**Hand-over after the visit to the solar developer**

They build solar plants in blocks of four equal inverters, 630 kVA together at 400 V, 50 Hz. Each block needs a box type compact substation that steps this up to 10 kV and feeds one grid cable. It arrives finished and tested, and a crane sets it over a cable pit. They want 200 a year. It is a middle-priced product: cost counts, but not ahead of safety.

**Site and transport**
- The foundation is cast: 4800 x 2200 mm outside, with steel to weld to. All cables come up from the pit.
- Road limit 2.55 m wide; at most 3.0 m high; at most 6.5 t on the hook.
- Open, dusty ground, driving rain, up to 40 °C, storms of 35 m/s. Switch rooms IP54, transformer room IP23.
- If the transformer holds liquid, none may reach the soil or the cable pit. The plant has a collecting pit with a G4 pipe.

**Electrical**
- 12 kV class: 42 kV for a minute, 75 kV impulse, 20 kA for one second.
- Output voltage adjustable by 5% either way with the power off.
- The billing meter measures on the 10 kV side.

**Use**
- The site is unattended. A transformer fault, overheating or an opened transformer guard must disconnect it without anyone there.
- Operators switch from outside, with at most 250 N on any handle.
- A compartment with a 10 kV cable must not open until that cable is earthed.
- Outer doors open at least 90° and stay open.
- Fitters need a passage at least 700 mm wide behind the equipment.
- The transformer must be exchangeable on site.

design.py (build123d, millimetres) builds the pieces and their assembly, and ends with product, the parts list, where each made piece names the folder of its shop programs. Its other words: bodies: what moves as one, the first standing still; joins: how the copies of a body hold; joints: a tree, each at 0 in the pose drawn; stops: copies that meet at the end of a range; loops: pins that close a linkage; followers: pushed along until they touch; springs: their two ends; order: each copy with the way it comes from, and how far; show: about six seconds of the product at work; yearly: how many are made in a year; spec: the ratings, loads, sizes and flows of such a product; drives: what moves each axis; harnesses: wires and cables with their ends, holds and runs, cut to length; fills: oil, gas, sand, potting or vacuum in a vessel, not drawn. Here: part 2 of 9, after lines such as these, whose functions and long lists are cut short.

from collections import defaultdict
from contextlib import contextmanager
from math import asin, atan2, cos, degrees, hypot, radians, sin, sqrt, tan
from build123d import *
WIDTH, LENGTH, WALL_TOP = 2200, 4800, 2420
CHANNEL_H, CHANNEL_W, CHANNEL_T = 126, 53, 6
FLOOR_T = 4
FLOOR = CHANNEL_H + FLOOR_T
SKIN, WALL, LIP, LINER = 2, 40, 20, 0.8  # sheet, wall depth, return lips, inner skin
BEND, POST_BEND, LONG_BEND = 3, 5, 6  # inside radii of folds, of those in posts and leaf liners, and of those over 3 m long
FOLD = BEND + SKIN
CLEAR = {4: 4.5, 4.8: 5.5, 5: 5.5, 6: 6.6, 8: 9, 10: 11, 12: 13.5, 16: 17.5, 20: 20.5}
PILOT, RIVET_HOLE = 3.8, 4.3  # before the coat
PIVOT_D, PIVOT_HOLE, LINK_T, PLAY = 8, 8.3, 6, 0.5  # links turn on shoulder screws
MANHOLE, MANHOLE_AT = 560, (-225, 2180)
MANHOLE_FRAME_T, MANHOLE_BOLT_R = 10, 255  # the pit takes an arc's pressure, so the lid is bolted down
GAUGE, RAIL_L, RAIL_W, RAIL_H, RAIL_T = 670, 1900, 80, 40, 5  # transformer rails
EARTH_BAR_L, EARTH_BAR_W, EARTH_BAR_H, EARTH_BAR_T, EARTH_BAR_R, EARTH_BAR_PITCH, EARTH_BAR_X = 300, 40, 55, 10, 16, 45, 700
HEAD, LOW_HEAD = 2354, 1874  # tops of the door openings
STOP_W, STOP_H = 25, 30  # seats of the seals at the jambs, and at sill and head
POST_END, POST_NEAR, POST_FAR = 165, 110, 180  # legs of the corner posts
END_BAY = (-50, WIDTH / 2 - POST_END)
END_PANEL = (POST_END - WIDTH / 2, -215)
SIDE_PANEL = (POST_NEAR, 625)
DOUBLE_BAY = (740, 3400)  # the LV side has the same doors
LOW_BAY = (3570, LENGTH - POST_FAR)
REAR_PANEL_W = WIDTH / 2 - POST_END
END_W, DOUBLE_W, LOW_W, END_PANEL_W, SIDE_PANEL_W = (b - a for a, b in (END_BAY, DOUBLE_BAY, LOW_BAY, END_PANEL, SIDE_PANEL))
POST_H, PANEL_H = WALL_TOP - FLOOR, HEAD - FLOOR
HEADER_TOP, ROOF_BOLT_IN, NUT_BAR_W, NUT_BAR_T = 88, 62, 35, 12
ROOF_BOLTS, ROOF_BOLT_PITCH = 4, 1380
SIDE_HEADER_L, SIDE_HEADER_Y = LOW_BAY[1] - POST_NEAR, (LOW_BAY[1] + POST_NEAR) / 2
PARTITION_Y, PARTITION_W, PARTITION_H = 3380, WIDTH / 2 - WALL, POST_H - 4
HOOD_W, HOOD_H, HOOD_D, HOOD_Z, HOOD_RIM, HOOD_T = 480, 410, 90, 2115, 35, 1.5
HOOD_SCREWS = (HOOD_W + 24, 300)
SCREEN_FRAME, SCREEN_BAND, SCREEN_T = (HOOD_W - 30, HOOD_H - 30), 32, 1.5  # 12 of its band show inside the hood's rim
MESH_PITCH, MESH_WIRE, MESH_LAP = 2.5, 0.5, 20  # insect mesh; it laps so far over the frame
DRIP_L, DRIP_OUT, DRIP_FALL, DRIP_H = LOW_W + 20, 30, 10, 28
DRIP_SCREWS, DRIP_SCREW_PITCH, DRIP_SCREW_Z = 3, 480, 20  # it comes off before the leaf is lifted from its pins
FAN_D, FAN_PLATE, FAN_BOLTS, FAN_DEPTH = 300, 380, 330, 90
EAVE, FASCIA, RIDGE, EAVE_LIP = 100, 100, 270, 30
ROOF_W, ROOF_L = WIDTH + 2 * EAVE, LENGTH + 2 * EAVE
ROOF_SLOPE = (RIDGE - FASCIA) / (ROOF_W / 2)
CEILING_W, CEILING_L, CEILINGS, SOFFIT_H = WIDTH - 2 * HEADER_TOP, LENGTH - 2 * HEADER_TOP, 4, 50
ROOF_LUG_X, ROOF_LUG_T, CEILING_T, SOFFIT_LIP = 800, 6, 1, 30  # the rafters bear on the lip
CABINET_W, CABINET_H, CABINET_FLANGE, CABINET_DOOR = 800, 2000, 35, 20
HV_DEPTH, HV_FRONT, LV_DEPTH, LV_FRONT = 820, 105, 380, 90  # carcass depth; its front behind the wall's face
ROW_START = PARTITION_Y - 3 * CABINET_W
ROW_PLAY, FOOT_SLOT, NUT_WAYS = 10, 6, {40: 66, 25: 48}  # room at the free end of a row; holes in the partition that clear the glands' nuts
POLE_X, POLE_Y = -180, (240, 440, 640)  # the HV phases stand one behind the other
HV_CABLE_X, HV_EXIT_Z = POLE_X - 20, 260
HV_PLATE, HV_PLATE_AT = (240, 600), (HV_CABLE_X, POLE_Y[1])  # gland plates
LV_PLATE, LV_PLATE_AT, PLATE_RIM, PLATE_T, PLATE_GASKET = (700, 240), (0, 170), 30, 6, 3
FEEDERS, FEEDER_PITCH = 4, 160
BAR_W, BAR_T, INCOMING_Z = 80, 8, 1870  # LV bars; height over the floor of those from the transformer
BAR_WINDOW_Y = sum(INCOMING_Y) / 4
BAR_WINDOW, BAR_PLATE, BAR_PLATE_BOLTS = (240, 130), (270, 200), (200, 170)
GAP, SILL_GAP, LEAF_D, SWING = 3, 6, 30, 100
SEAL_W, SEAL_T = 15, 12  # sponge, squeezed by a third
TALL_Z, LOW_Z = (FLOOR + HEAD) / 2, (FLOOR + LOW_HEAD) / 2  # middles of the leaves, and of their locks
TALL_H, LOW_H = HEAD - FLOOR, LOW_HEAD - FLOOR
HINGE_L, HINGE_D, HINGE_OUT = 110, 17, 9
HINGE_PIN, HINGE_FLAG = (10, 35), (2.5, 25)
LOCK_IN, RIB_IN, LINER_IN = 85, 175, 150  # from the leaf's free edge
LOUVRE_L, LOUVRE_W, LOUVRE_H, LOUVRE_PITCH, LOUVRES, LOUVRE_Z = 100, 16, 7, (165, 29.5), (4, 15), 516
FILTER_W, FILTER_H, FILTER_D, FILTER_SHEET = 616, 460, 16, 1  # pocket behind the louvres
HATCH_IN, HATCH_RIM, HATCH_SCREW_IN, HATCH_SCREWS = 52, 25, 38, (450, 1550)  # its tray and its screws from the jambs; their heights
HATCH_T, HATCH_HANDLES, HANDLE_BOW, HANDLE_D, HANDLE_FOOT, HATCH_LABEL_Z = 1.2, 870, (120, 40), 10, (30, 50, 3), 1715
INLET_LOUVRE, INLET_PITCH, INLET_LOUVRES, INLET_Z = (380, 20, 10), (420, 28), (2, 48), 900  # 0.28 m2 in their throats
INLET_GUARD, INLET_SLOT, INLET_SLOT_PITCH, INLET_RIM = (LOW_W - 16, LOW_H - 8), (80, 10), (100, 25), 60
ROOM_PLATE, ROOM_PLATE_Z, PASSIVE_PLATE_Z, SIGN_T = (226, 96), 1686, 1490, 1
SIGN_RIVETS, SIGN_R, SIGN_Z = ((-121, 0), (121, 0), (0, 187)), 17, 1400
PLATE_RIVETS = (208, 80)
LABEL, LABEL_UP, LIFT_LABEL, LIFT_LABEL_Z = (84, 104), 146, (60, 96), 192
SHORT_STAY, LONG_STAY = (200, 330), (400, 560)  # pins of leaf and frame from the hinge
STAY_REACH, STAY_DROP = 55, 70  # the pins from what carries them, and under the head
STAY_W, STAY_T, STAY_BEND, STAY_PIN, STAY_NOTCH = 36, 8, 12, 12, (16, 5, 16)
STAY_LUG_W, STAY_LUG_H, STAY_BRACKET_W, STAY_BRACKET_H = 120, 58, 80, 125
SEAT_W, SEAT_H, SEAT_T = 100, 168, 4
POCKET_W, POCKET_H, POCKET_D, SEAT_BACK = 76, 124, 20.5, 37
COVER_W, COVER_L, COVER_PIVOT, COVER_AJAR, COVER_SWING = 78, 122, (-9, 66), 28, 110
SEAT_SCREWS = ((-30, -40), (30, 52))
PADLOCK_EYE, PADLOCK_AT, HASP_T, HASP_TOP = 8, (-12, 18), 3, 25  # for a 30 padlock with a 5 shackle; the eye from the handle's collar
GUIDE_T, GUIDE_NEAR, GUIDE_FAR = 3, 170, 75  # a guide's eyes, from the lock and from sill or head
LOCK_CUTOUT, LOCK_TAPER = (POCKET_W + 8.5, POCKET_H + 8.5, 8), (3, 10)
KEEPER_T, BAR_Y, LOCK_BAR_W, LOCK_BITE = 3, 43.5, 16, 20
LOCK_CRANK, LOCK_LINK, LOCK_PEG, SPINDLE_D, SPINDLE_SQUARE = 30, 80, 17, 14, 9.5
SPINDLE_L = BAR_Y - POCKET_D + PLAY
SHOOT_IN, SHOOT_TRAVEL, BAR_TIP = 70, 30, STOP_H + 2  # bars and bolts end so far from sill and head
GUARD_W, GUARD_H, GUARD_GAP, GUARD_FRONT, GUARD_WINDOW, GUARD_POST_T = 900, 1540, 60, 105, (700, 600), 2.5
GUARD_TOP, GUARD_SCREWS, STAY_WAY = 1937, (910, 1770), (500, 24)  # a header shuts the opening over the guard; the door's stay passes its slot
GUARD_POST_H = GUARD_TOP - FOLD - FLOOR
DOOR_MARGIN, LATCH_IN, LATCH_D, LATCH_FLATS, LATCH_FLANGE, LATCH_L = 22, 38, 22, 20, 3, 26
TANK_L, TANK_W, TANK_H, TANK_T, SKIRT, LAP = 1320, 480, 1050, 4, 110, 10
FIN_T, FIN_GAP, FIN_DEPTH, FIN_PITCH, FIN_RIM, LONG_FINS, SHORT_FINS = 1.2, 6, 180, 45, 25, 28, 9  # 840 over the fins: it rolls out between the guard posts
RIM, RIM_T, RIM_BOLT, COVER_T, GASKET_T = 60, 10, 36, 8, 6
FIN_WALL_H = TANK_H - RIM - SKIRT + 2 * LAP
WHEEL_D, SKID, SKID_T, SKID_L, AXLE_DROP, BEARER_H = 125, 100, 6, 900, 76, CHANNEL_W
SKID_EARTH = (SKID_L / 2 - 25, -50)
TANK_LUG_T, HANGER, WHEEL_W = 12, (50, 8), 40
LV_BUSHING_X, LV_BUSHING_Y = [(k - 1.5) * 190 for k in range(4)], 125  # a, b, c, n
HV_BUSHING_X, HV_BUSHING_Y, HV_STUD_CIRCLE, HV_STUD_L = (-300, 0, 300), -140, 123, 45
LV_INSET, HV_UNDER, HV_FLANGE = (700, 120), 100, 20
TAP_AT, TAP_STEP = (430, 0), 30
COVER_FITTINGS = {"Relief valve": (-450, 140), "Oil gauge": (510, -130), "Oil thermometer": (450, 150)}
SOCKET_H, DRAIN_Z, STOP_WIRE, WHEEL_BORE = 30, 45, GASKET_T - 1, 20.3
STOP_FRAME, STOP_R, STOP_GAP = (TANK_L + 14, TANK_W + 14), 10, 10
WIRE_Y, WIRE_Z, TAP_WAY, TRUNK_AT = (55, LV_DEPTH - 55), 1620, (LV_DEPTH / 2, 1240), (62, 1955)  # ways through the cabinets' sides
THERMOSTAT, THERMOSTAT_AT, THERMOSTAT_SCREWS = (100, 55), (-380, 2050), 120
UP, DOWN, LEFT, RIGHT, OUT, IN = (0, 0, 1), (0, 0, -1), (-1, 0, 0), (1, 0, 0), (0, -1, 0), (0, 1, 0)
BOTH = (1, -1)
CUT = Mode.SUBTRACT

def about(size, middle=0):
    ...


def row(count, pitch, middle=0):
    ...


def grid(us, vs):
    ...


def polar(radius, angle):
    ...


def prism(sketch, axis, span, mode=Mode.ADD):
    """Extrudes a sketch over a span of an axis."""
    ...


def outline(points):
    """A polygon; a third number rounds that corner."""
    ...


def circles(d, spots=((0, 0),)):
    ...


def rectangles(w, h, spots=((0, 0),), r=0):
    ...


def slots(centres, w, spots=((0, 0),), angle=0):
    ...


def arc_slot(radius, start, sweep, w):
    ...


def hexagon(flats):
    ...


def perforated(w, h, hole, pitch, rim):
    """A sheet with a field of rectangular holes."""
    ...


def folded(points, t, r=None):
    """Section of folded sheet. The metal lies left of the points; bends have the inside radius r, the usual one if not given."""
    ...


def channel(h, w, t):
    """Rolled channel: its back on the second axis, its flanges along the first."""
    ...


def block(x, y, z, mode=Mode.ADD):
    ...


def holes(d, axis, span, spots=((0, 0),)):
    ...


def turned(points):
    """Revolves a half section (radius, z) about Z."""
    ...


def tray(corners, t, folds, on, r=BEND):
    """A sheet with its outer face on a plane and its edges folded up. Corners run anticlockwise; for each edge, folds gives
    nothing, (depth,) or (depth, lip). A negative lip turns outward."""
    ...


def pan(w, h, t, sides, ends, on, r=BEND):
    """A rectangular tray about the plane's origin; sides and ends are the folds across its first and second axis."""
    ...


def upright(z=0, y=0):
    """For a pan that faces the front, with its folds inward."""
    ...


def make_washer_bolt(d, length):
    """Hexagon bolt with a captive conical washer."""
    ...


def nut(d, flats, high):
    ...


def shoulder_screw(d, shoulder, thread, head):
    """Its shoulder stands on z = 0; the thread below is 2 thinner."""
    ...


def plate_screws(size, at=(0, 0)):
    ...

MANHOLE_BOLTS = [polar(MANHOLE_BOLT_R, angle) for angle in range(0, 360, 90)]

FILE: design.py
def make_manhole_frame():  # its four ears are tapped M10
    with BuildPart() as p:
        with BuildSketch():
            RectangleRounded(MANHOLE + 60, MANHOLE + 60, 10)
            RectangleRounded(MANHOLE - 40, MANHOLE - 40, 10, mode=CUT)
            with Locations(*MANHOLE_BOLTS):
                Circle(18)
        extrude(amount=MANHOLE_FRAME_T)
        holes(10, "Z", (0, MANHOLE_FRAME_T), MANHOLE_BOLTS)
    return p.part


def make_manhole_lid():
    with BuildPart() as p:
        with BuildSketch():
            RectangleRounded(MANHOLE - 6, MANHOLE - 6, 10)
            with Locations(*[(s * MANHOLE / 4, s * (MANHOLE - 6) / 2) for s in BOTH]):
                RectangleRounded(40, 16, 4, mode=CUT)  # for a lifting bar; the frame shuts them from below
        extrude(amount=FLOOR_T)
        holes(CLEAR[10], "Z", (0, FLOOR_T), MANHOLE_BOLTS)
    return p.part


EARTH_POINTS = row(5, EARTH_BAR_PITCH)


def make_earth_bar():  # welded to the floor, which leads to the earth tabs; tapped M10
    left, right = about(EARTH_BAR_L)
    with BuildPart() as p:
        prism(folded([(right, 0), (right, EARTH_BAR_H), (left, EARTH_BAR_H), (left, 0)], EARTH_BAR_T, EARTH_BAR_R), "Z", about(EARTH_BAR_W))
        holes(10, "Y", (0, EARTH_BAR_H), grid(EARTH_POINTS, [0]))
    return p.part


HV_GLANDS, LV_GLANDS = [(0, y - POLE_Y[1]) for y in POLE_Y], grid(row(FEEDERS, FEEDER_PITCH), [0])


def gland_plate(size, gland, spots):
    """Aluminium, so that no steel ring closes round one phase."""
    with BuildPart() as p:
        prism(rectangles(*size, r=8), "Z", (0, PLATE_T))
        holes(CLEAR[6], "Z", (0, PLATE_T), plate_screws(size))
        holes(gland, "Z", (0, PLATE_T), spots)
    return p.part


def gland_rim(size, t, hole):
    with BuildPart() as p:
        with BuildSketch():
            RectangleRounded(*size, 8)
            RectangleRounded(size[0] - 2 * PLATE_RIM, size[1] - 2 * PLATE_RIM, 10, mode=CUT)
        extrude(amount=t)
        holes(hole, "Z", (0, t), plate_screws(size))
    return p.part


def make_hv_gland_frame():  # under the floor, tapped M6
    return gland_rim(HV_PLATE, PLATE_T, 6)


def make_lv_gland_frame():
    return gland_rim(LV_PLATE, PLATE_T, 6)


def make_hv_gland_plate():  # tapped M50 x 1.5
    return gland_plate(HV_PLATE, 50, HV_GLANDS)


def make_lv_gland_plate():  # tapped M63 x 1.5
    return gland_plate(LV_PLATE, 63, LV_GLANDS)


def make_hv_gland_gasket():
    return gland_rim(HV_PLATE, PLATE_GASKET, CLEAR[6])


def make_lv_gland_gasket():
    return gland_rim(LV_PLATE, PLATE_GASKET, CLEAR[6])


def make_gland(d, cable=0):
    """Its thread points down. Without a cable it is shut by its sealing plug."""
    with BuildPart() as p:
        turned([(0, -15), (d / 2, -15), (d / 2, 8), (d / 2 + 2, 8), (d / 2 + 2, 28), (d / 2 - 3, 36), (0, 36)])
        prism(hexagon(d + 6), "Z", (0, 8))
        holes(cable or d - 12, "Z", (-15, 36 if cable else 26))
    return p.part


def make_gland_nut(d):
    return nut(d, d + 7, 6)


# ---------------------------------------------------------------- walls

def edge_fold(door):
    """A post's edge, as (outward, inward) from its face: a stop for a door's seal, or a lip beside a panel."""
    return [(0, 0), (0, WALL - SKIN), (STOP_W, WALL - SKIN)] if door else [(0, 0), (0, WALL), (-LIP, WALL)]


def post(width, door_left, door_right):
    section = [(-width / 2 - u, v) for u, v in edge_fold(door_left)][::-1] + [(width / 2 + u, v) for u, v in edge_fold(door_right)]
    with BuildPart() as p:
        extrude(folded(section, SKIN, POST_BEND), amount=PANEL_H / 2, both=True)
    return p.part


def corner_post(front, flank, door):
    section = [(-front - u, v) for u, v in edge_fold(door)][::-1] + [(0, 0)] + [(-v, flank + u) for u, v in edge_fold(False)]
    with BuildPart() as p:
        extrude(folded(section, SKIN, POST_BEND), amount=POST_H / 2, both=True)
    return p.part


def make_door_corner_post():
    return corner_post(POST_END, POST_NEAR, True)


def make_plain_corner_post():
    return corner_post(POST_NEAR, POST_END, False)


def make_rear_corner_post():
    return corner_post(POST_FAR, POST_END, True)


def make_end_jamb():
    return post(END_BAY[0] - END_PANEL[1], False, True)


def make_side_jamb():
    return post(DOUBLE_BAY[0] - SIDE_PANEL[1], False, True)


def make_mullion():
    return post(LOW_BAY[0] - DOUBLE_BAY[1], True, True)


def header(length, bolts=(), r=BEND):
    """Spans between two posts, welded to them by its end tabs; its wide top flange takes the roof bolts."""
    high, low, end = WALL_TOP - HEAD, WALL - POST_BEND - SKIN, length / 2
    with BuildPart() as p:
        prism(folded([(HEADER_TOP, high), (0, high), (0, 0), (WALL, 0)], SKIN, r), "X", (0, end))
        block((end - STOP_W - 1, end), (low, HEADER_TOP), (0, high), CUT)
        block((end - FOLD, end), (0, low), (high - r - SKIN, high), CUT)
        prism(folded([(end, LIP), (end, high), (end - FOLD - 1, high)], SKIN), "Y", (r + SKIN + 1, low))
        mirror(about=Plane.YZ)
        if bolts:
            holes(CLEAR[12] + 1, "Z", (high - SKIN, high), grid(bolts, [ROOF_BOLT_IN]))
    return p.part


def make_end_header():
    return header(WIDTH - 2 * POST_END)


def make_side_header():
    return header(SIDE_HEADER_L, row(ROOF_BOLTS, ROOF_BOLT_PITCH), LONG_BEND)


def door_stop(length):
    """The angle at sill and head that a seal sits on."""
    with BuildPart() as p:
        prism(folded([(0, 0), (WALL, 0), (WALL, STOP_H)], SKIN), "X", about(length))
        prism(rectangles(2 * STOP_W, 2 * (POST_BEND + SKIN + 1), grid(about(length), [WALL])), "Z", (0, STOP_H), CUT)
    return p.part


def make_end_door_stop():
    return door_stop(END_W)


def make_double_door_stop():
    return door_stop(DOUBLE_W)


def make_low_door_stop():
    return door_stop(LOW_W)


def wall_panel(width):
    with BuildPart() as p:
        pan(width, PANEL_H, SKIN, (WALL,), (WALL,), upright())
    return p.part


def wall_foam(width):
    with BuildPart() as p:
        prism(rectangles(width - 2 * FOLD, PANEL_H - 2 * FOLD), "Y", (SKIN, WALL))
    return p.part


def wall_liner(width):
    with BuildPart() as p:
        prism(rectangles(width - 1, PANEL_H - 1, r=2), "Y", (WALL, WALL + LINER))
    return p.part


def make_end_panel():
    return wall_panel(END_PANEL_W)


def make_side_panel():
    return wall_panel(SIDE_PANEL_W)


def make_rear_panel():
    return wall_panel(REAR_PANEL_W)


def make_end_foam():
    return wall_foam(END_PANEL_W)


def make_side_foam():
    return wall_foam(SIDE_PANEL_W)


def make_rear_foam():
    return wall_foam(REAR_PANEL_W)


def make_end_liner():
    return wall_liner(END_PANEL_W)


def make_side_liner():
    return wall_liner(SIDE_PANEL_W)


def make_rear_liner():
    return wall_liner(REAR_PANEL_W)


def drip_screws(foot=0):
    return grid(row(DRIP_SCREWS, DRIP_SCREW_PITCH), [foot + DRIP_SCREW_Z])


def make_fan_panel():
    flange = (WALL - POST_BEND - SKIN,)
    with BuildPart() as p:
        pan(LOW_W, HEAD - LOW_HEAD, SKIN, flange, flange, upright((HEAD + LOW_HEAD) / 2 - HOOD_Z))
        holes(FAN_D + 16, "Y", (0, SKIN))
        holes(PILOT, "Y", (0, SKIN), grid(about(FAN_BOLTS), about(FAN_BOLTS)))
        holes(PILOT, "Y", (0, SKIN), grid(*map(about, HOOD_SCREWS)) + drip_screws(LOW_HEAD - HOOD_Z))
    return p.part


def make_drip_rail():
    with BuildPart() as p:
        prism(folded([(-DRIP_OUT, 0), (0, DRIP_FALL), (0, DRIP_H)], HOOD_T, HOOD_T), "X", about(DRIP_L))
        holes(CLEAR[4.8], "Y", (-HOOD_T, 0), drip_screws())
    return p.part


def make_fan_hood():
    with BuildPart() as p:
        pan(HOOD_W, HOOD_H, HOOD_T, (HOOD_D, -LIP), (HOOD_D,), upright(y=-HOOD_D), HOOD_T)
        prism(rectangles(HOOD_W - 2 * HOOD_RIM, HOOD_H - 2 * HOOD_RIM, r=2), "Y", (-HOOD_D, HOOD_T - HOOD_D), CUT)
        holes(CLEAR[4.8], "Y", (-HOOD_T, 0), grid(*map(about, HOOD_SCREWS)))
        holes(6, "Z", (-HOOD_H / 2, HOOD_T - HOOD_H / 2), grid(about(300), [-HOOD_D / 2]))  # drains
    return p.part


def make_screen_frame():
    with BuildPart() as p:
        prism(rectangles(*SCREEN_FRAME, r=4) - rectangles(*(size - 2 * SCREEN_BAND for size in SCREEN_FRAME), r=2), "Y", (0, SCREEN_T))
    return p.part


def make_hood_screen():
    """Woven mesh, its edges rolled flat for the spot welds."""
    w, h = (size - 2 * SCREEN_BAND for size in SCREEN_FRAME)
    across, high = (row(int(size // MESH_PITCH), MESH_PITCH) for size in (w, h))
    with BuildPart() as p:
        prism(rectangles(w + 2 * MESH_LAP, h + 2 * MESH_LAP) - rectangles(w, h), "Y", (0, 2 * MESH_WIRE + 0.1))
        prism(rectangles(MESH_WIRE, h, grid(across, [0])), "Y", (0, MESH_WIRE))
        prism(rectangles(w, MESH_WIRE, grid([0], high)), "Y", (MESH_WIRE + 0.1, 2 * MESH_WIRE + 0.1))
    return p.part


def make_fan_case():
    with BuildPart() as p:
        prism(rectangles(FAN_PLATE, FAN_PLATE, r=10), "Y", (0, 2))
        prism(circles(FAN_D + 14), "Y", (0, FAN_DEPTH))
        holes(FAN_D + 10, "Y", (0, FAN_DEPTH))
        for d in range(110, FAN_D, 24):  # finger guard
            prism(circles(d + 4) - circles(d), "Y", (FAN_DEPTH - 3, FAN_DEPTH))
        for size in ((FAN_D + 12, 10), (10, FAN_D + 12)):
            prism(rectangles(*size), "Y", (FAN_DEPTH - 5, FAN_DEPTH))
        prism(circles(92), "Y", (55, FAN_DEPTH + 10))  # stator and terminal box
        prism(circles(12), "Y", (20, 55))
        holes(CLEAR[4.8], "Y", (0, 2), grid(about(FAN_BOLTS), about(FAN_BOLTS)))
    return p.part


def make_fan_impeller():  # blows outward
    with BuildPart() as p:
        for k in range(5):
            with Locations(Rot(Y=72 * k) * Pos(FAN_D / 3 - 10, 34, 0) * Rot(X=-25)):
                Box(FAN_D / 2 - 20, 1.5, 80)
        prism(circles(FAN_D), "Y", (0, FAN_DEPTH), Mode.INTERSECT)
        prism(circles(100), "Y", (12, 54.8))
        holes(12.06, "Y", (19.8, 55))
    return p.part


def partition(side):
    """Half of the wall to the transformer room; X runs from the middle of the house."""
    pan(PARTITION_W, PARTITION_H, SKIN, (WALL,), (LIP,), Plane((side * PARTITION_W / 2, 0, PARTITION_H / 2), x_dir=RIGHT, z_dir=IN))


def make_hv_partition():
    with BuildPart() as p:
        partition(1)
        holes(NUT_WAYS[40], "Y", (0, SKIN), [(WIDTH / 2 - HV_FRONT - y, HV_EXIT_Z) for y in POLE_Y])
    return p.part


def make_lv_partition():
    x = LV_FRONT + BAR_WINDOW_Y - WIDTH / 2
    with BuildPart() as p:
        partition(-1)
        prism(rectangles(*BAR_WINDOW, [(x, INCOMING_Z)], 6), "Y", (0, SKIN), CUT)
        holes(CLEAR[8] + FOOT_SLOT, "Y", (0, SKIN), grid(about(BAR_PLATE_BOLTS[0], x), about(BAR_PLATE_BOLTS[1], INCOMING_Z)))
        holes(NUT_WAYS[25], "Y", (0, SKIN), [(LV_FRONT + WIRE_Y[1] - WIDTH / 2, WIRE_Z)])
        holes(PILOT, "Y", (0, SKIN), grid(about(THERMOSTAT_SCREWS, THERMOSTAT_AT[0]), [THERMOSTAT_AT[1] - FLOOR]))
    return p.part


def make_header_baffle():  # shuts a header's hollow at the partition
    high = WALL_TOP - HEAD - SKIN
    with BuildPart() as p:
        prism(outline([(WALL, SKIN), (WALL, high), (SKIN, high, LONG_BEND + 0.5), (SKIN, SKIN, LONG_BEND + 0.5)]), "X", about(SKIN))
    return p.part


def make_partition_seal():  # the ceiling squeezes it by a third
    with BuildPart() as p:
        block(about(CEILING_W), (FOLD, LIP), (0, 1.5 * (POST_H - PARTITION_H)))
    return p.part


def make_row_filler():  # shuts the gap between a jamb and its row
    with BuildPart() as p:
        reach = ROW_START - ROW_PLAY - DOUBLE_BAY[0]
        extrude(folded([(5, WALL), (reach, WALL), (reach, HV_FRONT + 30)], SKIN), amount=CABINET_H / 2, both=True)
    return p.part


# ---------------------------------------------------------------- roof

def roof_height(x):
    return RIDGE - abs(x) * ROOF_SLOPE


def make_roof_sheet():
    edge = ROOF_W / 2
    with BuildPart() as p:
        prism(folded([(edge - EAVE_LIP, 0), (edge, 0), (edge, FASCIA), (0.3, roof_height(0.3))], SKIN, LONG_BEND), "Y", about(ROOF_L - 2 * SKIN))
    return p.part


def make_gable():
    edge = ROOF_W / 2
    with BuildPart() as p:
        prism(folded([(0, RIDGE), (0, 0), (EAVE_LIP, 0)], SKIN), "X", about(ROOF_W))
        prism(outline([(-edge, 0), (edge, 0), (edge, FASCIA, LONG_BEND + SKIN), (0, RIDGE), (-edge, FASCIA, LONG_BEND + SKIN)]), "Y", (0, EAVE_LIP),
              Mode.INTERSECT)
        prism(rectangles(2 * EAVE_LIP, 2 * FOLD, grid(about(ROOF_W), [0])), "Y", (0, EAVE_LIP), CUT)
    return p.part


def make_side_soffit():
    """Lies on the wall's top and shuts the eave; its upstand takes the ceiling and carries the rafters. It is holed for either side."""
    section = [(EAVE_LIP - EAVE, 0), (HEADER_TOP, 0), (HEADER_TOP, SOFFIT_H), (HEADER_TOP - SOFFIT_LIP, SOFFIT_H)]
    bolts = [x for middle in about(LENGTH - 2 * SIDE_HEADER_Y) for x in row(ROOF_BOLTS, ROOF_BOLT_PITCH, middle)]
    with BuildPart() as p:
        prism(folded(section, SKIN, LONG_BEND), "X", about(ROOF_L - 2 * EAVE_LIP))
        holes(CLEAR[12], "Z", (0, SKIN), grid(bolts, [ROOF_BOLT_IN]))
    return p.part


def make_end_soffit():
    (left, right), near = about(CEILING_W), EAVE_LIP - EAVE
    with BuildPart() as p:
        tray([(left, near), (right, near), (right, HEADER_TOP), (left, HEADER_TOP)], SKIN, [(), *3 * [(SOFFIT_H,)]], Plane.XY)
    return p.part


def make_ceiling_tray():
    with BuildPart() as p:
        pan(CEILING_W, CEILING_L / CEILINGS, CEILING_T, (WALL,), (WALL,), Plane.XY)
    return p.part


def make_roof_insulation():
    """A quilt, rolled out over the ceiling trays and their ribs."""
    with BuildPart() as p:
        prism(rectangles(CEILING_W - 2 * FOLD, CEILING_L - 2 * FOLD), "Z", (CEILING_T, SOFFIT_H))
        prism(rectangles(CEILING_W, 2 * FOLD, grid([0], row(CEILINGS - 1, CEILING_L / CEILINGS))), "Z", (0, WALL), CUT)
    return p.part


def make_rafter():
    half, under = WIDTH / 2 + 40, SKIN * hypot(1, ROOF_SLOPE) + SOFFIT_H
    corners = [(-half, 0), (half, 0), (half, roof_height(half) - under), (0, RIDGE - under), (-half, roof_height(half) - under)]
    with BuildPart() as p:
        tray(corners, SKIN, [(30,), (), (30,), (30,), ()], Plane.XZ)
        prism(rectangles(20, 4 * FOLD, [(0, RIDGE - under)]), "Y", (-30, 0), CUT)  # relief
        for x, d in ((150, 110), (400, 90), (650, 60)):
            holes(d, "Y", (-SKIN, 0), grid((-x, x), [round((roof_height(x) - under) / 2)]))
    return p.part


def make_roof_lug():
    with BuildPart() as p:
        prism(folded([(-20, 70), (-20, 0), (30, 0)], ROOF_LUG_T, 8), "X", about(100))
        prism(outline([(-50, 0), (50, 0), (50, 15), (25, 70, 20), (-25, 70, 20), (-50, 15)]), "Y", (-20, 30), Mode.INTERSECT)
        holes(24, "Y", (-20, -14), [(0, 43)])
    return p.part


# ---------------------------------------------------------------- doors

def louvre(length=LOUVRE_L, wide=LOUVRE_W, high=LOUVRE_H):
    """One pressed hood, open at its lower edge."""
    with BuildPart() as p:
        prism(outline([(0, -wide / 2), (0, wide / 2), (-high, -wide / 2)]), "X", about(length))
        ends = [(-length / 2, 0), (length / 2, 0), (length / 2 - high, -high), (high - length / 2, -high)]
        prism(outline(ends), "Z", about(wide), Mode.INTERSECT)
    return p.part


def plate_rivets(z):
    return grid(about(PLATE_RIVETS[0]), about(PLATE_RIVETS[1], z))


def sign_rivets(z):
    return [(u, z + v) for u, v in SIGN_RIVETS]


def free_edge(bay, hand, inset):
    """X of a place at some distance from a leaf's free edge. hand is 1 with the hinges on the right."""
    return -hand * (bay / 2 - GAP - inset)


LOUVRE_SPOTS = grid(row(LOUVRES[0], LOUVRE_PITCH[0]), row(LOUVRES[1], LOUVRE_PITCH[1], LOUVRE_Z - LOW_Z))
INLET_SPOTS = grid(row(INLET_LOUVRES[0], INLET_PITCH[0]), row(INLET_LOUVRES[1], INLET_PITCH[1], INLET_Z - LOW_Z))


def press_louvres(hood, spots, t):
    with Locations(*[(x, 0, z) for x, z in spots]):
        add(hood)
    with Locations(*[(x, t, z) for x, z in spots]):
        add(hood, mode=CUT)


def leaf(bay, high, hand, rivets, lock=True, louvres=False):
    hood = louvre()
    with BuildPart() as p:
        pan(bay - 2 * GAP, high - 2 * SILL_GAP, SKIN, (LEAF_D,), (LEAF_D,), upright())
        if rivets:
            holes(RIVET_HOLE, "Y", (0, SKIN), rivets)
        if lock:
            prism(rectangles(*LOCK_CUTOUT[:2], [(free_edge(bay, hand, LOCK_IN), 0)], LOCK_CUTOUT[2]), "Y", (0, SKIN), CUT)
        if louvres:
            press_louvres(hood, LOUVRE_SPOTS, SKIN)
    return p.part


def make_end_leaf():
    return leaf(END_W, TALL_H, 1, plate_rivets(ROOM_PLATE_Z - TALL_Z) + sign_rivets(SIGN_Z - TALL_Z))


def make_active_leaf():
    return leaf(DOUBLE_W / 2, TALL_H, 1, sign_rivets(SIGN_Z - TALL_Z))


def make_passive_leaf():
    return leaf(DOUBLE_W / 2, TALL_H, -1, plate_rivets(PASSIVE_PLATE_Z - TALL_Z), lock=False)


def make_lv_active_leaf():
    return leaf(DOUBLE_W / 2, TALL_H, 1, [])


def make_lv_passive_leaf():
    return leaf(DOUBLE_W / 2, TALL_H, -1, [], lock=False)


def make_right_louvred_leaf():
    return leaf(LOW_W, LOW_H, 1, plate_rivets(ROOM_PLATE_Z - LOW_Z) + sign_rivets(SIGN_Z - LOW_Z), louvres=True)


HATCH_SPOTS = grid(about(LOW_W - 2 * HATCH_SCREW_IN), [z - LOW_Z for z in HATCH_SCREWS])


def make_transformer_hatch():  # the room's main air inlet; it comes off to change the mat, and the fixed guard stays behind it
    hood = louvre(*INLET_LOUVRE)
    with BuildPart() as p:
        pan(LOW_W - 2 * HATCH_IN, LOW_H - SILL_GAP, HATCH_T, (WALL, -HATCH_RIM), (WALL - FOLD - 1,), upright(-SILL_GAP / 2))
        holes(CLEAR[4.8], "Y", (0, WALL), HATCH_SPOTS)
        block(about(LOW_W), (WALL - FOLD - 1, WALL), (LOW_H / 2 - STOP_H - 2, LOW_H), CUT)  # the rims end under the opening's head stop
        press_louvres(hood, INLET_SPOTS, HATCH_T)
    return p.part


def make_hatch_handle():
    (low, high), out = about(HANDLE_BOW[0]), -HANDLE_BOW[1]
    with BuildPart() as p:
        with BuildLine():
            FilletPolyline((0, 0, low), (0, out, low), (0, out, high), (0, 0, high), radius=1.5 * HANDLE_D)
        with BuildSketch(Plane((0, 0, low), z_dir=OUT)):
            Circle(HANDLE_D / 2)
        sweep()
        prism(rectangles(*HANDLE_FOOT[:2], grid([0], (low, high)), 5), "Y", (-HANDLE_FOOT[2], 0))  # its feet spread the load on the thin sheet
    return p.part


def make_inlet_mat():  # fills the hatch's tray, so that no dust passes round it
    with BuildPart() as p:
        block(about(LOW_W - 2 * (HATCH_IN + HATCH_T)), (HATCH_T, WALL - SKIN), about(LOW_H - SILL_GAP - 2 * HATCH_T, -SILL_GAP / 2))
        chamfer(p.edges().group_by(Axis.Y)[0], BEND)
    return p.part


def make_inlet_guard():  # welded all round behind the hatch; its slots pass no finger, and its foot is the sill that keeps oil in
    pilots = [Wire.make_circle(PILOT / 2, Plane((x, z + (LOW_H - INLET_GUARD[1]) / 2, 0))) for x, z in HATCH_SPOTS]
    with BuildPart() as p:
        extrude(Plane.XZ * perforated(*INLET_GUARD, INLET_SLOT, INLET_SLOT_PITCH, INLET_RIM).make_holes(pilots), amount=SKIN, dir=IN, clean=False)
    return p.part


def make_low_rib():
    with BuildPart() as p:
        extrude(folded([(-20, 25), (-20, 0), (20, 0), (20, 25)], SKIN), amount=LOW_H / 2 - 130, both=True)
    return p.part


def make_filter_pocket():  # open at the top, where the mat is drawn out
    (left, right), (low, high), edge = about(FILTER_W), about(FILTER_H), (FILTER_D, -14)
    with BuildPart() as p:
        tray([(left, low), (right, low), (right, high), (left, high)], FILTER_SHEET, [edge, edge, (), edge], Plane.XZ.offset(-FILTER_D), 1.5)
        windows = rectangles(LOUVRE_L + 30, FILTER_H - 40, grid(row(LOUVRES[0], LOUVRE_L + 48), [0]), 6)
        prism(windows, "Y", (FILTER_D - FILTER_SHEET, FILTER_D), CUT)
    return p.part


def make_filter_mat():
    with BuildPart() as p:
        block(about(FILTER_W - 2 * FILTER_SHEET), (0, FILTER_D - FILTER_SHEET), (FILTER_SHEET - FILTER_H / 2, FILTER_H / 2 + 10))
    return p.part


def liner_size(bay):
    return bay - 2 * GAP - LINER_IN - 55, TALL_H - 290


def leaf_liner(bay):
    """A shallow tray over the insulation, spot-welded by its lips; it stiffens the leaf."""
    with BuildPart() as p:
        pan(*liner_size(bay), LINER, (25, -15), (24,), Plane.XZ.offset(-25), POST_BEND)
    return p.part


def leaf_wool(bay):
    w, h = liner_size(bay)
    with BuildPart() as p:
        prism(rectangles(w - 12, h - 12), "Y", (5 - LINER, 25 - LINER))
    return p.part


def make_end_leaf_liner():
    return leaf_liner(END_W)


def make_wide_leaf_liner():
    return leaf_liner(DOUBLE_W / 2)


def make_end_leaf_wool():
    return leaf_wool(END_W)


def make_wide_leaf_wool():
    return leaf_wool(DOUBLE_W / 2)


def make_meeting_strip():  # on the passive leaf, behind the joint
    section = [(-GAP - SKIN, FOLD + 3), (-GAP - SKIN, WALL - SKIN), (STOP_W, WALL - SKIN)]
    with BuildPart() as p:
        extrude(folded(section, SKIN), amount=TALL_H / 2 - STOP_H - 2, both=True)
    return p.part


def make_meeting_seal():
    with BuildPart() as p:
        prism(rectangles(SEAL_W, TALL_H - 2 * STOP_H - 4), "Y", (-SEAL_T, 0))
    return p.part


def door_seal(bay, high):
    """It lies in the corner of the stops; the leaf's folded edge sinks into it."""
    w, h = bay - 2 * PLAY, high - 2 * (SKIN + PLAY)
    with BuildPart() as p:
        prism(rectangles(w, h), "Y", (-SEAL_T, 0))
        chamfer(p.edges().group_by(Axis.Y)[-1], POST_BEND - 1)
        prism(rectangles(w - 2 * SEAL_W, h - 2 * SEAL_W), "Y", (-SEAL_T, 0), CUT)
    return p.part


def make_end_seal():
    return door_seal(END_W, TALL_H)


def make_double_seal():
    return door_seal(DOUBLE_W, TALL_H)


def make_low_seal():
    return door_seal(LOW_W, LOW_H)


def teardrop():
    """A weld-on hinge's section: a barrel with a square heel."""
    with BuildSketch() as s:
        Circle(HINGE_D / 2)
        Polygon((0, 0), (HINGE_D / 2 - 1, -3), (HINGE_OUT, 2), (HINGE_OUT, HINGE_OUT), (2, HINGE_OUT), (-3, HINGE_D / 2 - 1), align=None)
    return s.sketch


def flagged(side):
    """An outer door's hinge: a barrel whose flag lies in the door's gap, against one side of it."""
    with BuildSketch() as s:
        Circle(HINGE_D / 2)
        with Locations((side * (GAP - HINGE_FLAG[0]) / 2, 0)):
            Rectangle(HINGE_FLAG[0], HINGE_OUT + HINGE_FLAG[1], align=(Align.CENTER, Align.MIN))
    return s.sketch


def pin_half(section):
    with BuildPart() as p:
        prism(section, "Z", (-HINGE_L / 2, -1))
        prism(circles(HINGE_D - 2), "Z", (-1, 1))  # thrust washer
        prism(circles(HINGE_PIN[0] - 0.2), "Z", (1, HINGE_PIN[1]))
    return p.part


def socket_half(section):
    with BuildPart() as p:
        prism(section, "Z", (1, HINGE_L / 2))
        holes(HINGE_PIN[0], "Z", (1, HINGE_PIN[1] + 3))
    return p.part


def make_hinge_pin_half():
    return pin_half(teardrop())


def make_hinge_socket_half():
    return socket_half(teardrop())


def make_right_hinge_pin():
    return pin_half(flagged(1))


def make_right_hinge_socket():
    return socket_half(flagged(-1))


def make_left_hinge_pin():
    return pin_half(flagged(-1))


def make_left_hinge_socket():
    return socket_half(flagged(1))


def stay_pins(bay):
    return LONG_STAY if bay == DOUBLE_W / 2 else SHORT_STAY


def stay_span(pins, angle):
    """From the leaf's pin to the frame's, as (along the wall from the hinge, inward), with the leaf open so far."""
    (u, frame), v, a = pins, HINGE_OUT + SKIN + STAY_REACH, radians(angle)
    return frame - u * cos(a) - v * sin(a), HINGE_OUT + WALL + STAY_REACH + u * sin(a) - v * cos(a)


def door_stay(pins):
    """The end of its slot stops the leaf. Pushed aside just before it, the stay takes the frame's pin in a notch and holds the leaf open."""
    shut, wide = round(hypot(*stay_span(pins, 0))) - 5, round(hypot(*stay_span(pins, SWING)), 1)
    (aside, hook, before), through, hole = STAY_NOTCH, about(STAY_T), STAY_PIN + 0.3
    notch, head = wide - before, rectangles(STAY_W + before + 2 * hook, STAY_W + aside, [(wide - before / 2, aside / 2)], 16)
    with BuildPart() as p:
        prism(slots(wide, STAY_W, [(wide / 2, 0)]) + head, "Z", through)
        prism(slots(wide - shut, hole, [((wide + shut) / 2, 0)]), "Z", through, CUT)
        prism(slots(aside, hole, [(notch, aside / 2)], 90) + slots(hook, hole, [(notch - hook / 2, aside)]), "Z", through, CUT)
        holes(hole, "Z", through)
    return p.part


def make_door_stay():
    return door_stay(SHORT_STAY)


def make_long_door_stay():
    return door_stay(LONG_STAY)


def make_stay_screw():
    return shoulder_screw(STAY_PIN, STAY_T + 2 * PLAY, STAY_T, (20, 5))


def make_stay_lug():  # wide, and close under the leaf's top fold
    half, tip = STAY_LUG_W / 2, STAY_REACH + 16
    with BuildPart() as p:
        prism(folded([(0, STAY_LUG_H), (0, 0), (tip, 0)], STAY_T, STAY_BEND), "X", about(STAY_LUG_W))
        prism(outline([(-half, 0), (half, 0), (half, 30), (15, tip, 10), (-15, tip, 10), (-half, 30)]), "Z", (0, STAY_LUG_H), Mode.INTERSECT)
        holes(10, "Z", (0, STAY_T), [(0, STAY_REACH)])
    return p.part


def make_stay_bracket():  # welded to the head's stop and, higher up, to the wall's skin
    section = [(SKIN - WALL, STAY_BRACKET_H - STAY_T), (0, STAY_BRACKET_H - STAY_T), (0, 0), (STAY_REACH + 16, 0)]
    with BuildPart() as p:
        prism(folded(section, STAY_T, STAY_BEND), "X", about(STAY_BRACKET_W))
        holes(10, "Z", (0, STAY_T), [(0, STAY_REACH)])
    return p.part


def make_room_plate():
    with BuildPart() as p:
        prism(rectangles(*ROOM_PLATE, r=4), "Y", (-SIGN_T, 0))
        holes(RIVET_HOLE, "Y", (-SIGN_T, 0), plate_rivets(0))
    return p.part

def make_warning_sign():
    with BuildPart() as p:
        with BuildSketch(Plane.XZ):
            Polygon(*SIGN_RIVETS, align=None)
            offset(amount=SIGN_R)
        extrude(amount=SIGN_T)
        holes(RIVET_HOLE, "Y", (-SIGN_T, 0), SIGN_RIVETS)
    return p.part


def label(size):
    with BuildPart() as p:
        prism(rectangles(*size, r=3), "Y", (-0.3, 0))
    return p.part


def make_lock_label():
    return label(LABEL)


def make_lifting_label():
    return label(LIFT_LABEL)


# ---------------------------------------------------------------- locks

def make_lock_seat():
    (y, z), lug = COVER_PIVOT, about(HASP_T, -HASP_T - PLAY)
    with BuildPart() as p:
        prism(rectangles(SEAT_W, SEAT_H, r=5), "Y", (-SEAT_T, 0))
        chamfer(p.faces().sort_by(Axis.Y)[0].edges(), 1.5)
        prism(rectangles(POCKET_W + 8, POCKET_H + 8, r=8), "Y", (0, SEAT_BACK))
        block(about(COVER_W + 17), (y - 6, -SEAT_T), (z - 7, z + 15))  # ears and brow round the cover's knuckle
        prism(rectangles(COVER_W + 2 * PLAY, 30, [(0, z - 7)], 2), "Y", (y - 6, -SEAT_T), CUT)
        prism(rectangles(POCKET_W, POCKET_H, r=5), "Y", (-SEAT_T, POCKET_D), CUT)
        prism(rectangles(24, 34, [(0, 17 - POCKET_H / 2)], 5), "Y", (0, SEAT_BACK - 3), CUT)  # room for the cover's hook
        prism(circles(22), "Y", (SEAT_BACK, BAR_Y - 0.1))
        prism(circles(5, [polar(LOCK_PEG, -45)]), "Y", (SEAT_BACK, BAR_Y + LINK_T))  # stops the disc
        prism(outline([(1, 11), (13, 11), (13, 15), (POCKET_D, 15), (POCKET_D, HASP_TOP), (1, HASP_TOP)]), "X", lug)  # the wing turns away from this lug
        holes(PADLOCK_EYE, "X", lug, [(POCKET_D - PLAY + PADLOCK_AT[0], PADLOCK_AT[1])])
        holes(SPINDLE_D, "Y", (0, BAR_Y))
        holes(6, "Y", (SEAT_BACK - 11, SEAT_BACK), SEAT_SCREWS)
        prism(circles(4, [COVER_PIVOT]), "X", about(COVER_W + 4))
    return p.part


def make_lock_cover():
    flap = [(-5, 5, 4.9), (5, 5, 4.9), (5, -COVER_L + 2), (-20, -COVER_L - 10), (-22, -COVER_L - 6), (-5, -COVER_L + 6, 10)]
    root, (du, dv) = 4 - COVER_L, polar(38, COVER_AJAR - 6)
    with BuildPart() as p:
        prism(outline(flap), "X", about(COVER_W))
        prism(outline([(2, root - 2), (2 + du, root - 2 + dv), (du - 1, root + 3 + dv), (2, root + 5)]), "X", about(16))
        holes(4.1, "X", about(COVER_W))
    return p.part


def make_lock_strap():  # draws the seat against the leaf
    half = POCKET_H / 2 + 12
    with BuildPart() as p:
        prism(folded([(SKIN, -half), (SEAT_BACK + SKIN, -half), (SEAT_BACK + SKIN, half), (SKIN, half)], SKIN), "X", about(POCKET_W + 4))
        holes(44, "Y", (SEAT_BACK, SEAT_BACK + SKIN))
        holes(CLEAR[6], "Y", (SEAT_BACK, SEAT_BACK + SKIN), SEAT_SCREWS)
    return p.part


def wing_handle(spindle, keyed=False):
    """Its collar ends at y = 0; the square carries a lock's disc or a latch's cam."""
    end = spindle + LINK_T - 0.2
    with BuildPart() as p:
        prism(rectangles(12, 66, r=4) if keyed else rectangles(12, 40, [(0, -13)], 4), "Y", (-19, -2))
        prism(circles(28), "Y", (-6, 0))
        prism(circles(SPINDLE_D - 0.1), "Y", (0, spindle))
        prism(rectangles(SPINDLE_SQUARE, SPINDLE_SQUARE), "Y", (spindle, end))
        holes(6, "Y", (end - 14, end))
        if keyed:
            prism(circles(18), "Y", (-19, 0))
            prism(rectangles(2, 8), "Y", (-19, -8), CUT)
        else:
            block(about(HASP_T), (-19, -2), (0, HASP_TOP))  # the padlock's bow passes through this blade
            holes(PADLOCK_EYE, "X", about(HASP_T), [PADLOCK_AT])
    return p.part


def make_lock_handle():
    return wing_handle(SPINDLE_L)


def make_lock_disc():
    with BuildPart() as p:
        with BuildSketch(Plane.XZ):
            Circle(LOCK_CRANK + 9)
            Rectangle(SPINDLE_SQUARE + 0.1, SPINDLE_SQUARE + 0.1, mode=CUT)
        extrude(amount=-LINK_T)
        prism(arc_slot(LOCK_PEG, -45, 90, 5.2), "Y", (0, LINK_T), CUT)
        holes(6, "Y", (0, LINK_T), grid([0], about(2 * LOCK_CRANK)))
    return p.part


def link(centres, width):
    with BuildPart() as p:
        prism(slots(centres, width, [(0, centres / 2)], 90), "Y", (0, LINK_T))
        holes(PIVOT_HOLE, "Y", (0, LINK_T), [(0, 0), (0, centres)])
    return p.part


def make_lock_link():
    return link(LOCK_LINK, 20)


def lock_bar(high):
    """From its pin upward; the tapered end draws the leaf onto its seal."""
    tip = high / 2 - BAR_TIP - LOCK_CRANK - LOCK_LINK
    with BuildPart() as p:
        prism(outline([(0, -10), (LINK_T, -10), (LINK_T, tip), (LOCK_TAPER[0], tip), (0, tip - LOCK_TAPER[1])]), "X", about(LOCK_BAR_W))
        holes(6, "Y", (0, LINK_T))
    return p.part


def make_tall_lock_bar():
    return lock_bar(TALL_H)


def make_low_lock_bar():
    return lock_bar(LOW_H)


def bar_guide(high):
    """A strip on the leaf; the bar runs through its two upturned ends."""
    far, eye = high / 2 - GUIDE_FAR, BAR_Y + 12
    with BuildPart() as p:
        prism(folded([(eye, far), (SKIN, far), (SKIN, GUIDE_NEAR), (eye, GUIDE_NEAR)], GUIDE_T), "X", about(32))
        prism(rectangles(LOCK_BAR_W + PLAY, LINK_T + PLAY, [(0, BAR_Y + LINK_T / 2)]), "Z", (GUIDE_NEAR, far), CUT)
    return p.part


def make_tall_bar_guide():
    return bar_guide(TALL_H)


def make_low_bar_guide():
    return bar_guide(LOW_H)


def keeper(bars, spread):
    """Takes the end of one lock bar, or of a lock bar and a shoot bolt that stand so far apart; its long foot spreads their pull along the stop."""
    half = [(bars / 2 + spread, 6), (bars / 2 + spread, STOP_H - 1, 5), (bars / 2 + 28, STOP_H - 1, 5), (bars / 2 + 15, BAR_TIP + LOCK_BITE, 5)]
    with BuildPart() as p:
        prism(outline(half + [(-x, *rest) for x, *rest in half[::-1]]), "Y", (0, KEEPER_T))
    return p.part


def make_keeper():
    return keeper(0, 60)


def make_double_keeper():
    return keeper(LOCK_IN + SHOOT_IN + 2 * GAP, 125)


def make_shoot_bolt_case():
    with BuildPart() as p:
        block(about(36), (SKIN, SKIN + 3), (-100, 0))
        block(about(4), (SKIN, BAR_Y), (-100, 0))
        block(about(18), about(18, BAR_Y + 5), (-100, 0))
        holes(10.2, "Z", (-100, 0), [(0, BAR_Y + 5)])
        prism(slots(SHOOT_TRAVEL, 6.1, [(BAR_Y + 5, -30 - SHOOT_TRAVEL / 2)], 90), "X", (-9, 0), CUT)
    return p.part


def make_shoot_bolt():
    with BuildPart() as p:
        prism(circles(10, [(0, BAR_Y + 5)]), "Z", (-65, 10 + LOCK_BITE))
        chamfer(p.edges().sort_by(Axis.Z)[-1], 2)
        prism(circles(6, [(BAR_Y + 5, -30)]), "X", (-35, 0))
    return p.part


# ---------------------------------------------------------------- guards and cabinet doors

def latch_section(play=0):
    with BuildSketch() as s:
        Circle((LATCH_D + play) / 2)
        Rectangle(LATCH_FLATS + play, LATCH_FLATS + play, mode=Mode.INTERSECT)
    return s.sketch


def inner_door(w, h, hand):
    """A tray in front of a carcass whose face is at y = 0, with the hole for its latch."""
    pan(w, h, SKIN, (CABINET_DOOR,), (CABINET_DOOR,), upright(y=-CABINET_DOOR))
    prism(Pos(-hand * (w / 2 - LATCH_IN), 0) * latch_section(0.3), "Y", (-CABINET_DOOR, 0), CUT)


def make_latch_housing():
    with BuildPart() as p:
        prism(circles(28), "Y", (0.1 - LATCH_FLANGE, 0))
        prism(latch_section(), "Y", (0, LATCH_L - LATCH_FLANGE - 0.1))
        catch = [(LATCH_FLATS / 2 + 0.8, SKIN + 0.1), (LATCH_FLATS / 2, 12)]
        prism(outline(catch + [(-x, y) for x, y in catch[::-1]]), "Z", about(7))  # spring catches
        holes(SPINDLE_D, "Y", about(2 * LATCH_L))
    return p.part


def make_latch_wing():
    return wing_handle(LATCH_L, keyed=True)


def make_latch_cam():
    """It comes with its captive screw."""
    screw = aim((0, LINK_T, 0), IN) * make_washer_bolt(6, 12)
    with BuildPart() as p:
        prism(slots(32, 24, [(16, 0)]), "Y", (0, LINK_T))
        prism(rectangles(SPINDLE_SQUARE + 0.1, SPINDLE_SQUARE + 0.1), "Y", (0, LINK_T), CUT)
        add(screw)
    return p.part


def make_guard_door():
    with BuildPart() as p:
        inner_door(GUARD_W, GUARD_H, -1)
        prism(rectangles(*GUARD_WINDOW, grid([0], about(GUARD_H / 2 - 40)), 10), "Y", (-CABINET_DOOR, 0), CUT)
    return p.part


def make_guard_mesh():
    with BuildPart() as p:
        extrude(Plane.XZ * perforated(GUARD_WINDOW[0] + 24, GUARD_WINDOW[1] + GUARD_H / 2 - 20, (176, 11), (180, 14), 2), amount=3, dir=IN, clean=False)
    return p.part


def make_guard_post():
    with BuildPart() as p:
        extrude(folded([(-CABINET_FLANGE, 0), (30, 0), (30, WALL - GUARD_FRONT), (48, WALL - GUARD_FRONT)], GUARD_POST_T), amount=GUARD_POST_H / 2, both=True)
        screws = grid([(GUARD_SCREWS[0] - GUARD_W) / 2 - DOOR_MARGIN], about(2 * (GUARD_SCREWS[1] - FLOOR) - GUARD_POST_H))
        holes(CLEAR[4.8], "Y", (0, GUARD_POST_T), screws)
    return p.part


def make_guard_header():
    front, foot = GUARD_FRONT + GUARD_POST_T, FLOOR + GUARD_GAP + GUARD_H - 10
    through = (front, front + SKIN)
    with BuildPart() as p:
        prism(folded([(through[1], foot), (through[1], GUARD_TOP), (2 * SKIN, GUARD_TOP)], SKIN), "X", about(LOW_W - 2 * STOP_W - 2))
        prism(rectangles(*STAY_WAY, [(0, LOW_HEAD - STAY_DROP)], 4), "Y", through, CUT)
        holes(PILOT, "Y", through, grid(about(GUARD_SCREWS[0]), GUARD_SCREWS[1:]))
    return p.part


# ---------------------------------------------------------------- transformer

def bar_end(u=0, v=0):
    """Bar end 80: four holes about a middle that lies 40 from the end."""
    return grid(about(40, u), about(40, v))


def make_tank_trough():
    half = TANK_W / 2 + TANK_T
    with BuildPart() as p:
        prism(folded([(-half, SKIRT), (-half, -TANK_T), (half, -TANK_T), (half, SKIRT)], TANK_T), "X", about(TANK_L))
    return p.part


def tank_end(drain):
    half = TANK_W / 2 + 2 * TANK_T
    with BuildPart() as p:
        prism(outline([(-half, SKIRT), (-half, -TANK_T, 6), (half, -TANK_T, 6), (half, SKIRT)]), "X", (0, TANK_T))
        if drain:
            holes(28, "X", (0, TANK_T), [(0, DRAIN_Z)])
    return p.part


def make_tank_end():
    return tank_end(True)


def make_plain_tank_end():
    return tank_end(False)


def fin_wall(length, count):
    spots = grid(row(count, FIN_PITCH), [FIN_WALL_H / 2])
    with BuildPart() as p:
        block(about(length), (0, FIN_T), (0, FIN_WALL_H))
        prism(rectangles(FIN_GAP + 2 * FIN_T, FIN_WALL_H - 2 * FIN_RIM, spots), "Y", (0, FIN_T + FIN_DEPTH))
        prism(rectangles(FIN_GAP, FIN_WALL_H - 2 * FIN_RIM - 2 * FIN_T, spots), "Y", (0, FIN_DEPTH), CUT)
    return p.part


def make_long_fin_wall():
    return fin_wall(TANK_L, LONG_FINS)


def make_short_fin_wall():
    return fin_wall(TANK_W - 2 * FIN_T, SHORT_FINS)


LONG_RIM_BOLTS, SHORT_RIM_BOLTS = row(9, TANK_L / 8), row(4, 150)
COVER_BOLTS = grid(LONG_RIM_BOLTS, about(TANK_W + 2 * RIM_BOLT)) + grid(about(TANK_L + 2 * RIM_BOLT), SHORT_RIM_BOLTS)


def tank_rim(length, bolts):
    with BuildPart() as p:
        prism(outline([(0, 0), (RIM, 0), (RIM, -RIM_T), (RIM_T, -RIM_T), (RIM_T, -RIM), (0, -RIM)]), "X", about(length + 2 * RIM))
        prism(outline([(-length / 2, 0), (length / 2, 0), (length / 2 + RIM, RIM), (-length / 2 - RIM, RIM)]), "Z", (-RIM, 0), Mode.INTERSECT)
        holes(10, "Z", (-RIM_T, 0), grid(bolts, [RIM_BOLT]))
    return p.part


def make_long_rim():
    return tank_rim(TANK_L, LONG_RIM_BOLTS)


def make_short_rim():
    return tank_rim(TANK_W, SHORT_RIM_BOLTS)


def make_cover_gasket():
    with BuildPart() as p:
        with BuildSketch():
            RectangleRounded(TANK_L + 2 * RIM - 12, TANK_W + 2 * RIM - 12, 10)
            RectangleRounded(*(s + 2 * STOP_WIRE for s in STOP_FRAME), STOP_R, mode=CUT)
        extrude(amount=GASKET_T)
        holes(CLEAR[10], "Z", (0, GASKET_T), COVER_BOLTS)
    return p.part


def make_gasket_stop():
    """A wire on the rim; the cover lands on it when the gasket is squeezed."""
    (left, right), (near, far) = map(about, STOP_FRAME)
    with BuildPart() as p:
        with BuildLine():
            FilletPolyline((STOP_GAP / 2, near), (right, near), (right, far), (left, far), (left, near), (-STOP_GAP / 2, near), radius=STOP_R)
        with BuildSketch(Plane((STOP_GAP / 2, near, 0), z_dir=RIGHT)):
            Circle(STOP_WIRE / 2)
        sweep()
    return p.part


def make_tank_cover():
    through = (0, COVER_T)
    with BuildPart() as p:
        prism(rectangles(TANK_L + 2 * RIM + 10, TANK_W + 2 * RIM + 10, r=10), "Z", through)
        holes(CLEAR[10], "Z", through, COVER_BOLTS)
        holes(74, "Z", through, grid(HV_BUSHING_X, [HV_BUSHING_Y]))  # tank hole 24/250, the same for 12 to 36 kV
        prism(rectangles(*LV_INSET, [(0, LV_BUSHING_Y)], 10), "Z", through, CUT)
        holes(42.5, "Z", through, [TAP_AT])
        holes(28, "Z", through, list(COVER_FITTINGS.values()))
    return p.part


def make_cover_inset():
    """Stainless, so that no magnetic ring closes round one LV stem."""
    with BuildPart() as p:
        prism(rectangles(*LV_INSET, r=10), "Z", (0, COVER_T))
        holes(56, "Z", (0, COVER_T), grid(LV_BUSHING_X, [0]))  # tank hole 1/1250
    return p.part


def make_tank_socket():
    with BuildPart() as p:
        turned([(15, 0), (22.5, 0), (22.5, SOCKET_H - 1), (21.5, SOCKET_H), (15, SOCKET_H)])  # M30 x 2
    return p.part


def make_tank_lug():
    with BuildPart() as p:
        prism(outline([(-55, 0), (55, 0), (35, 95, 30), (-35, 95, 30)]), "X", about(TANK_LUG_T))
        holes(36, "X", about(TANK_LUG_T), [(0, 55)])
    return p.part


def make_tank_bearer():
    with BuildPart() as p:
        prism(Pos(CHANNEL_H / 2, 0) * Rot(Z=90) * channel(CHANNEL_H, CHANNEL_W, CHANNEL_T), "Y", about(GAUGE + SKID))
    return p.part


def make_skid():
    half = SKID / 2
    with BuildPart() as p:
        prism(folded([(half, -SKID), (half, 0), (-half, 0), (-half, -SKID)], SKID_T, 8), "X", about(SKID_L))
        holes(CLEAR[20], "Y", about(SKID), grid(about(GAUGE), [-AXLE_DROP]))
        holes(CLEAR[10], "Y", (-half, 0), grid(about(2 * SKID_EARTH[0]), SKID_EARTH[1:]))
    return p.part
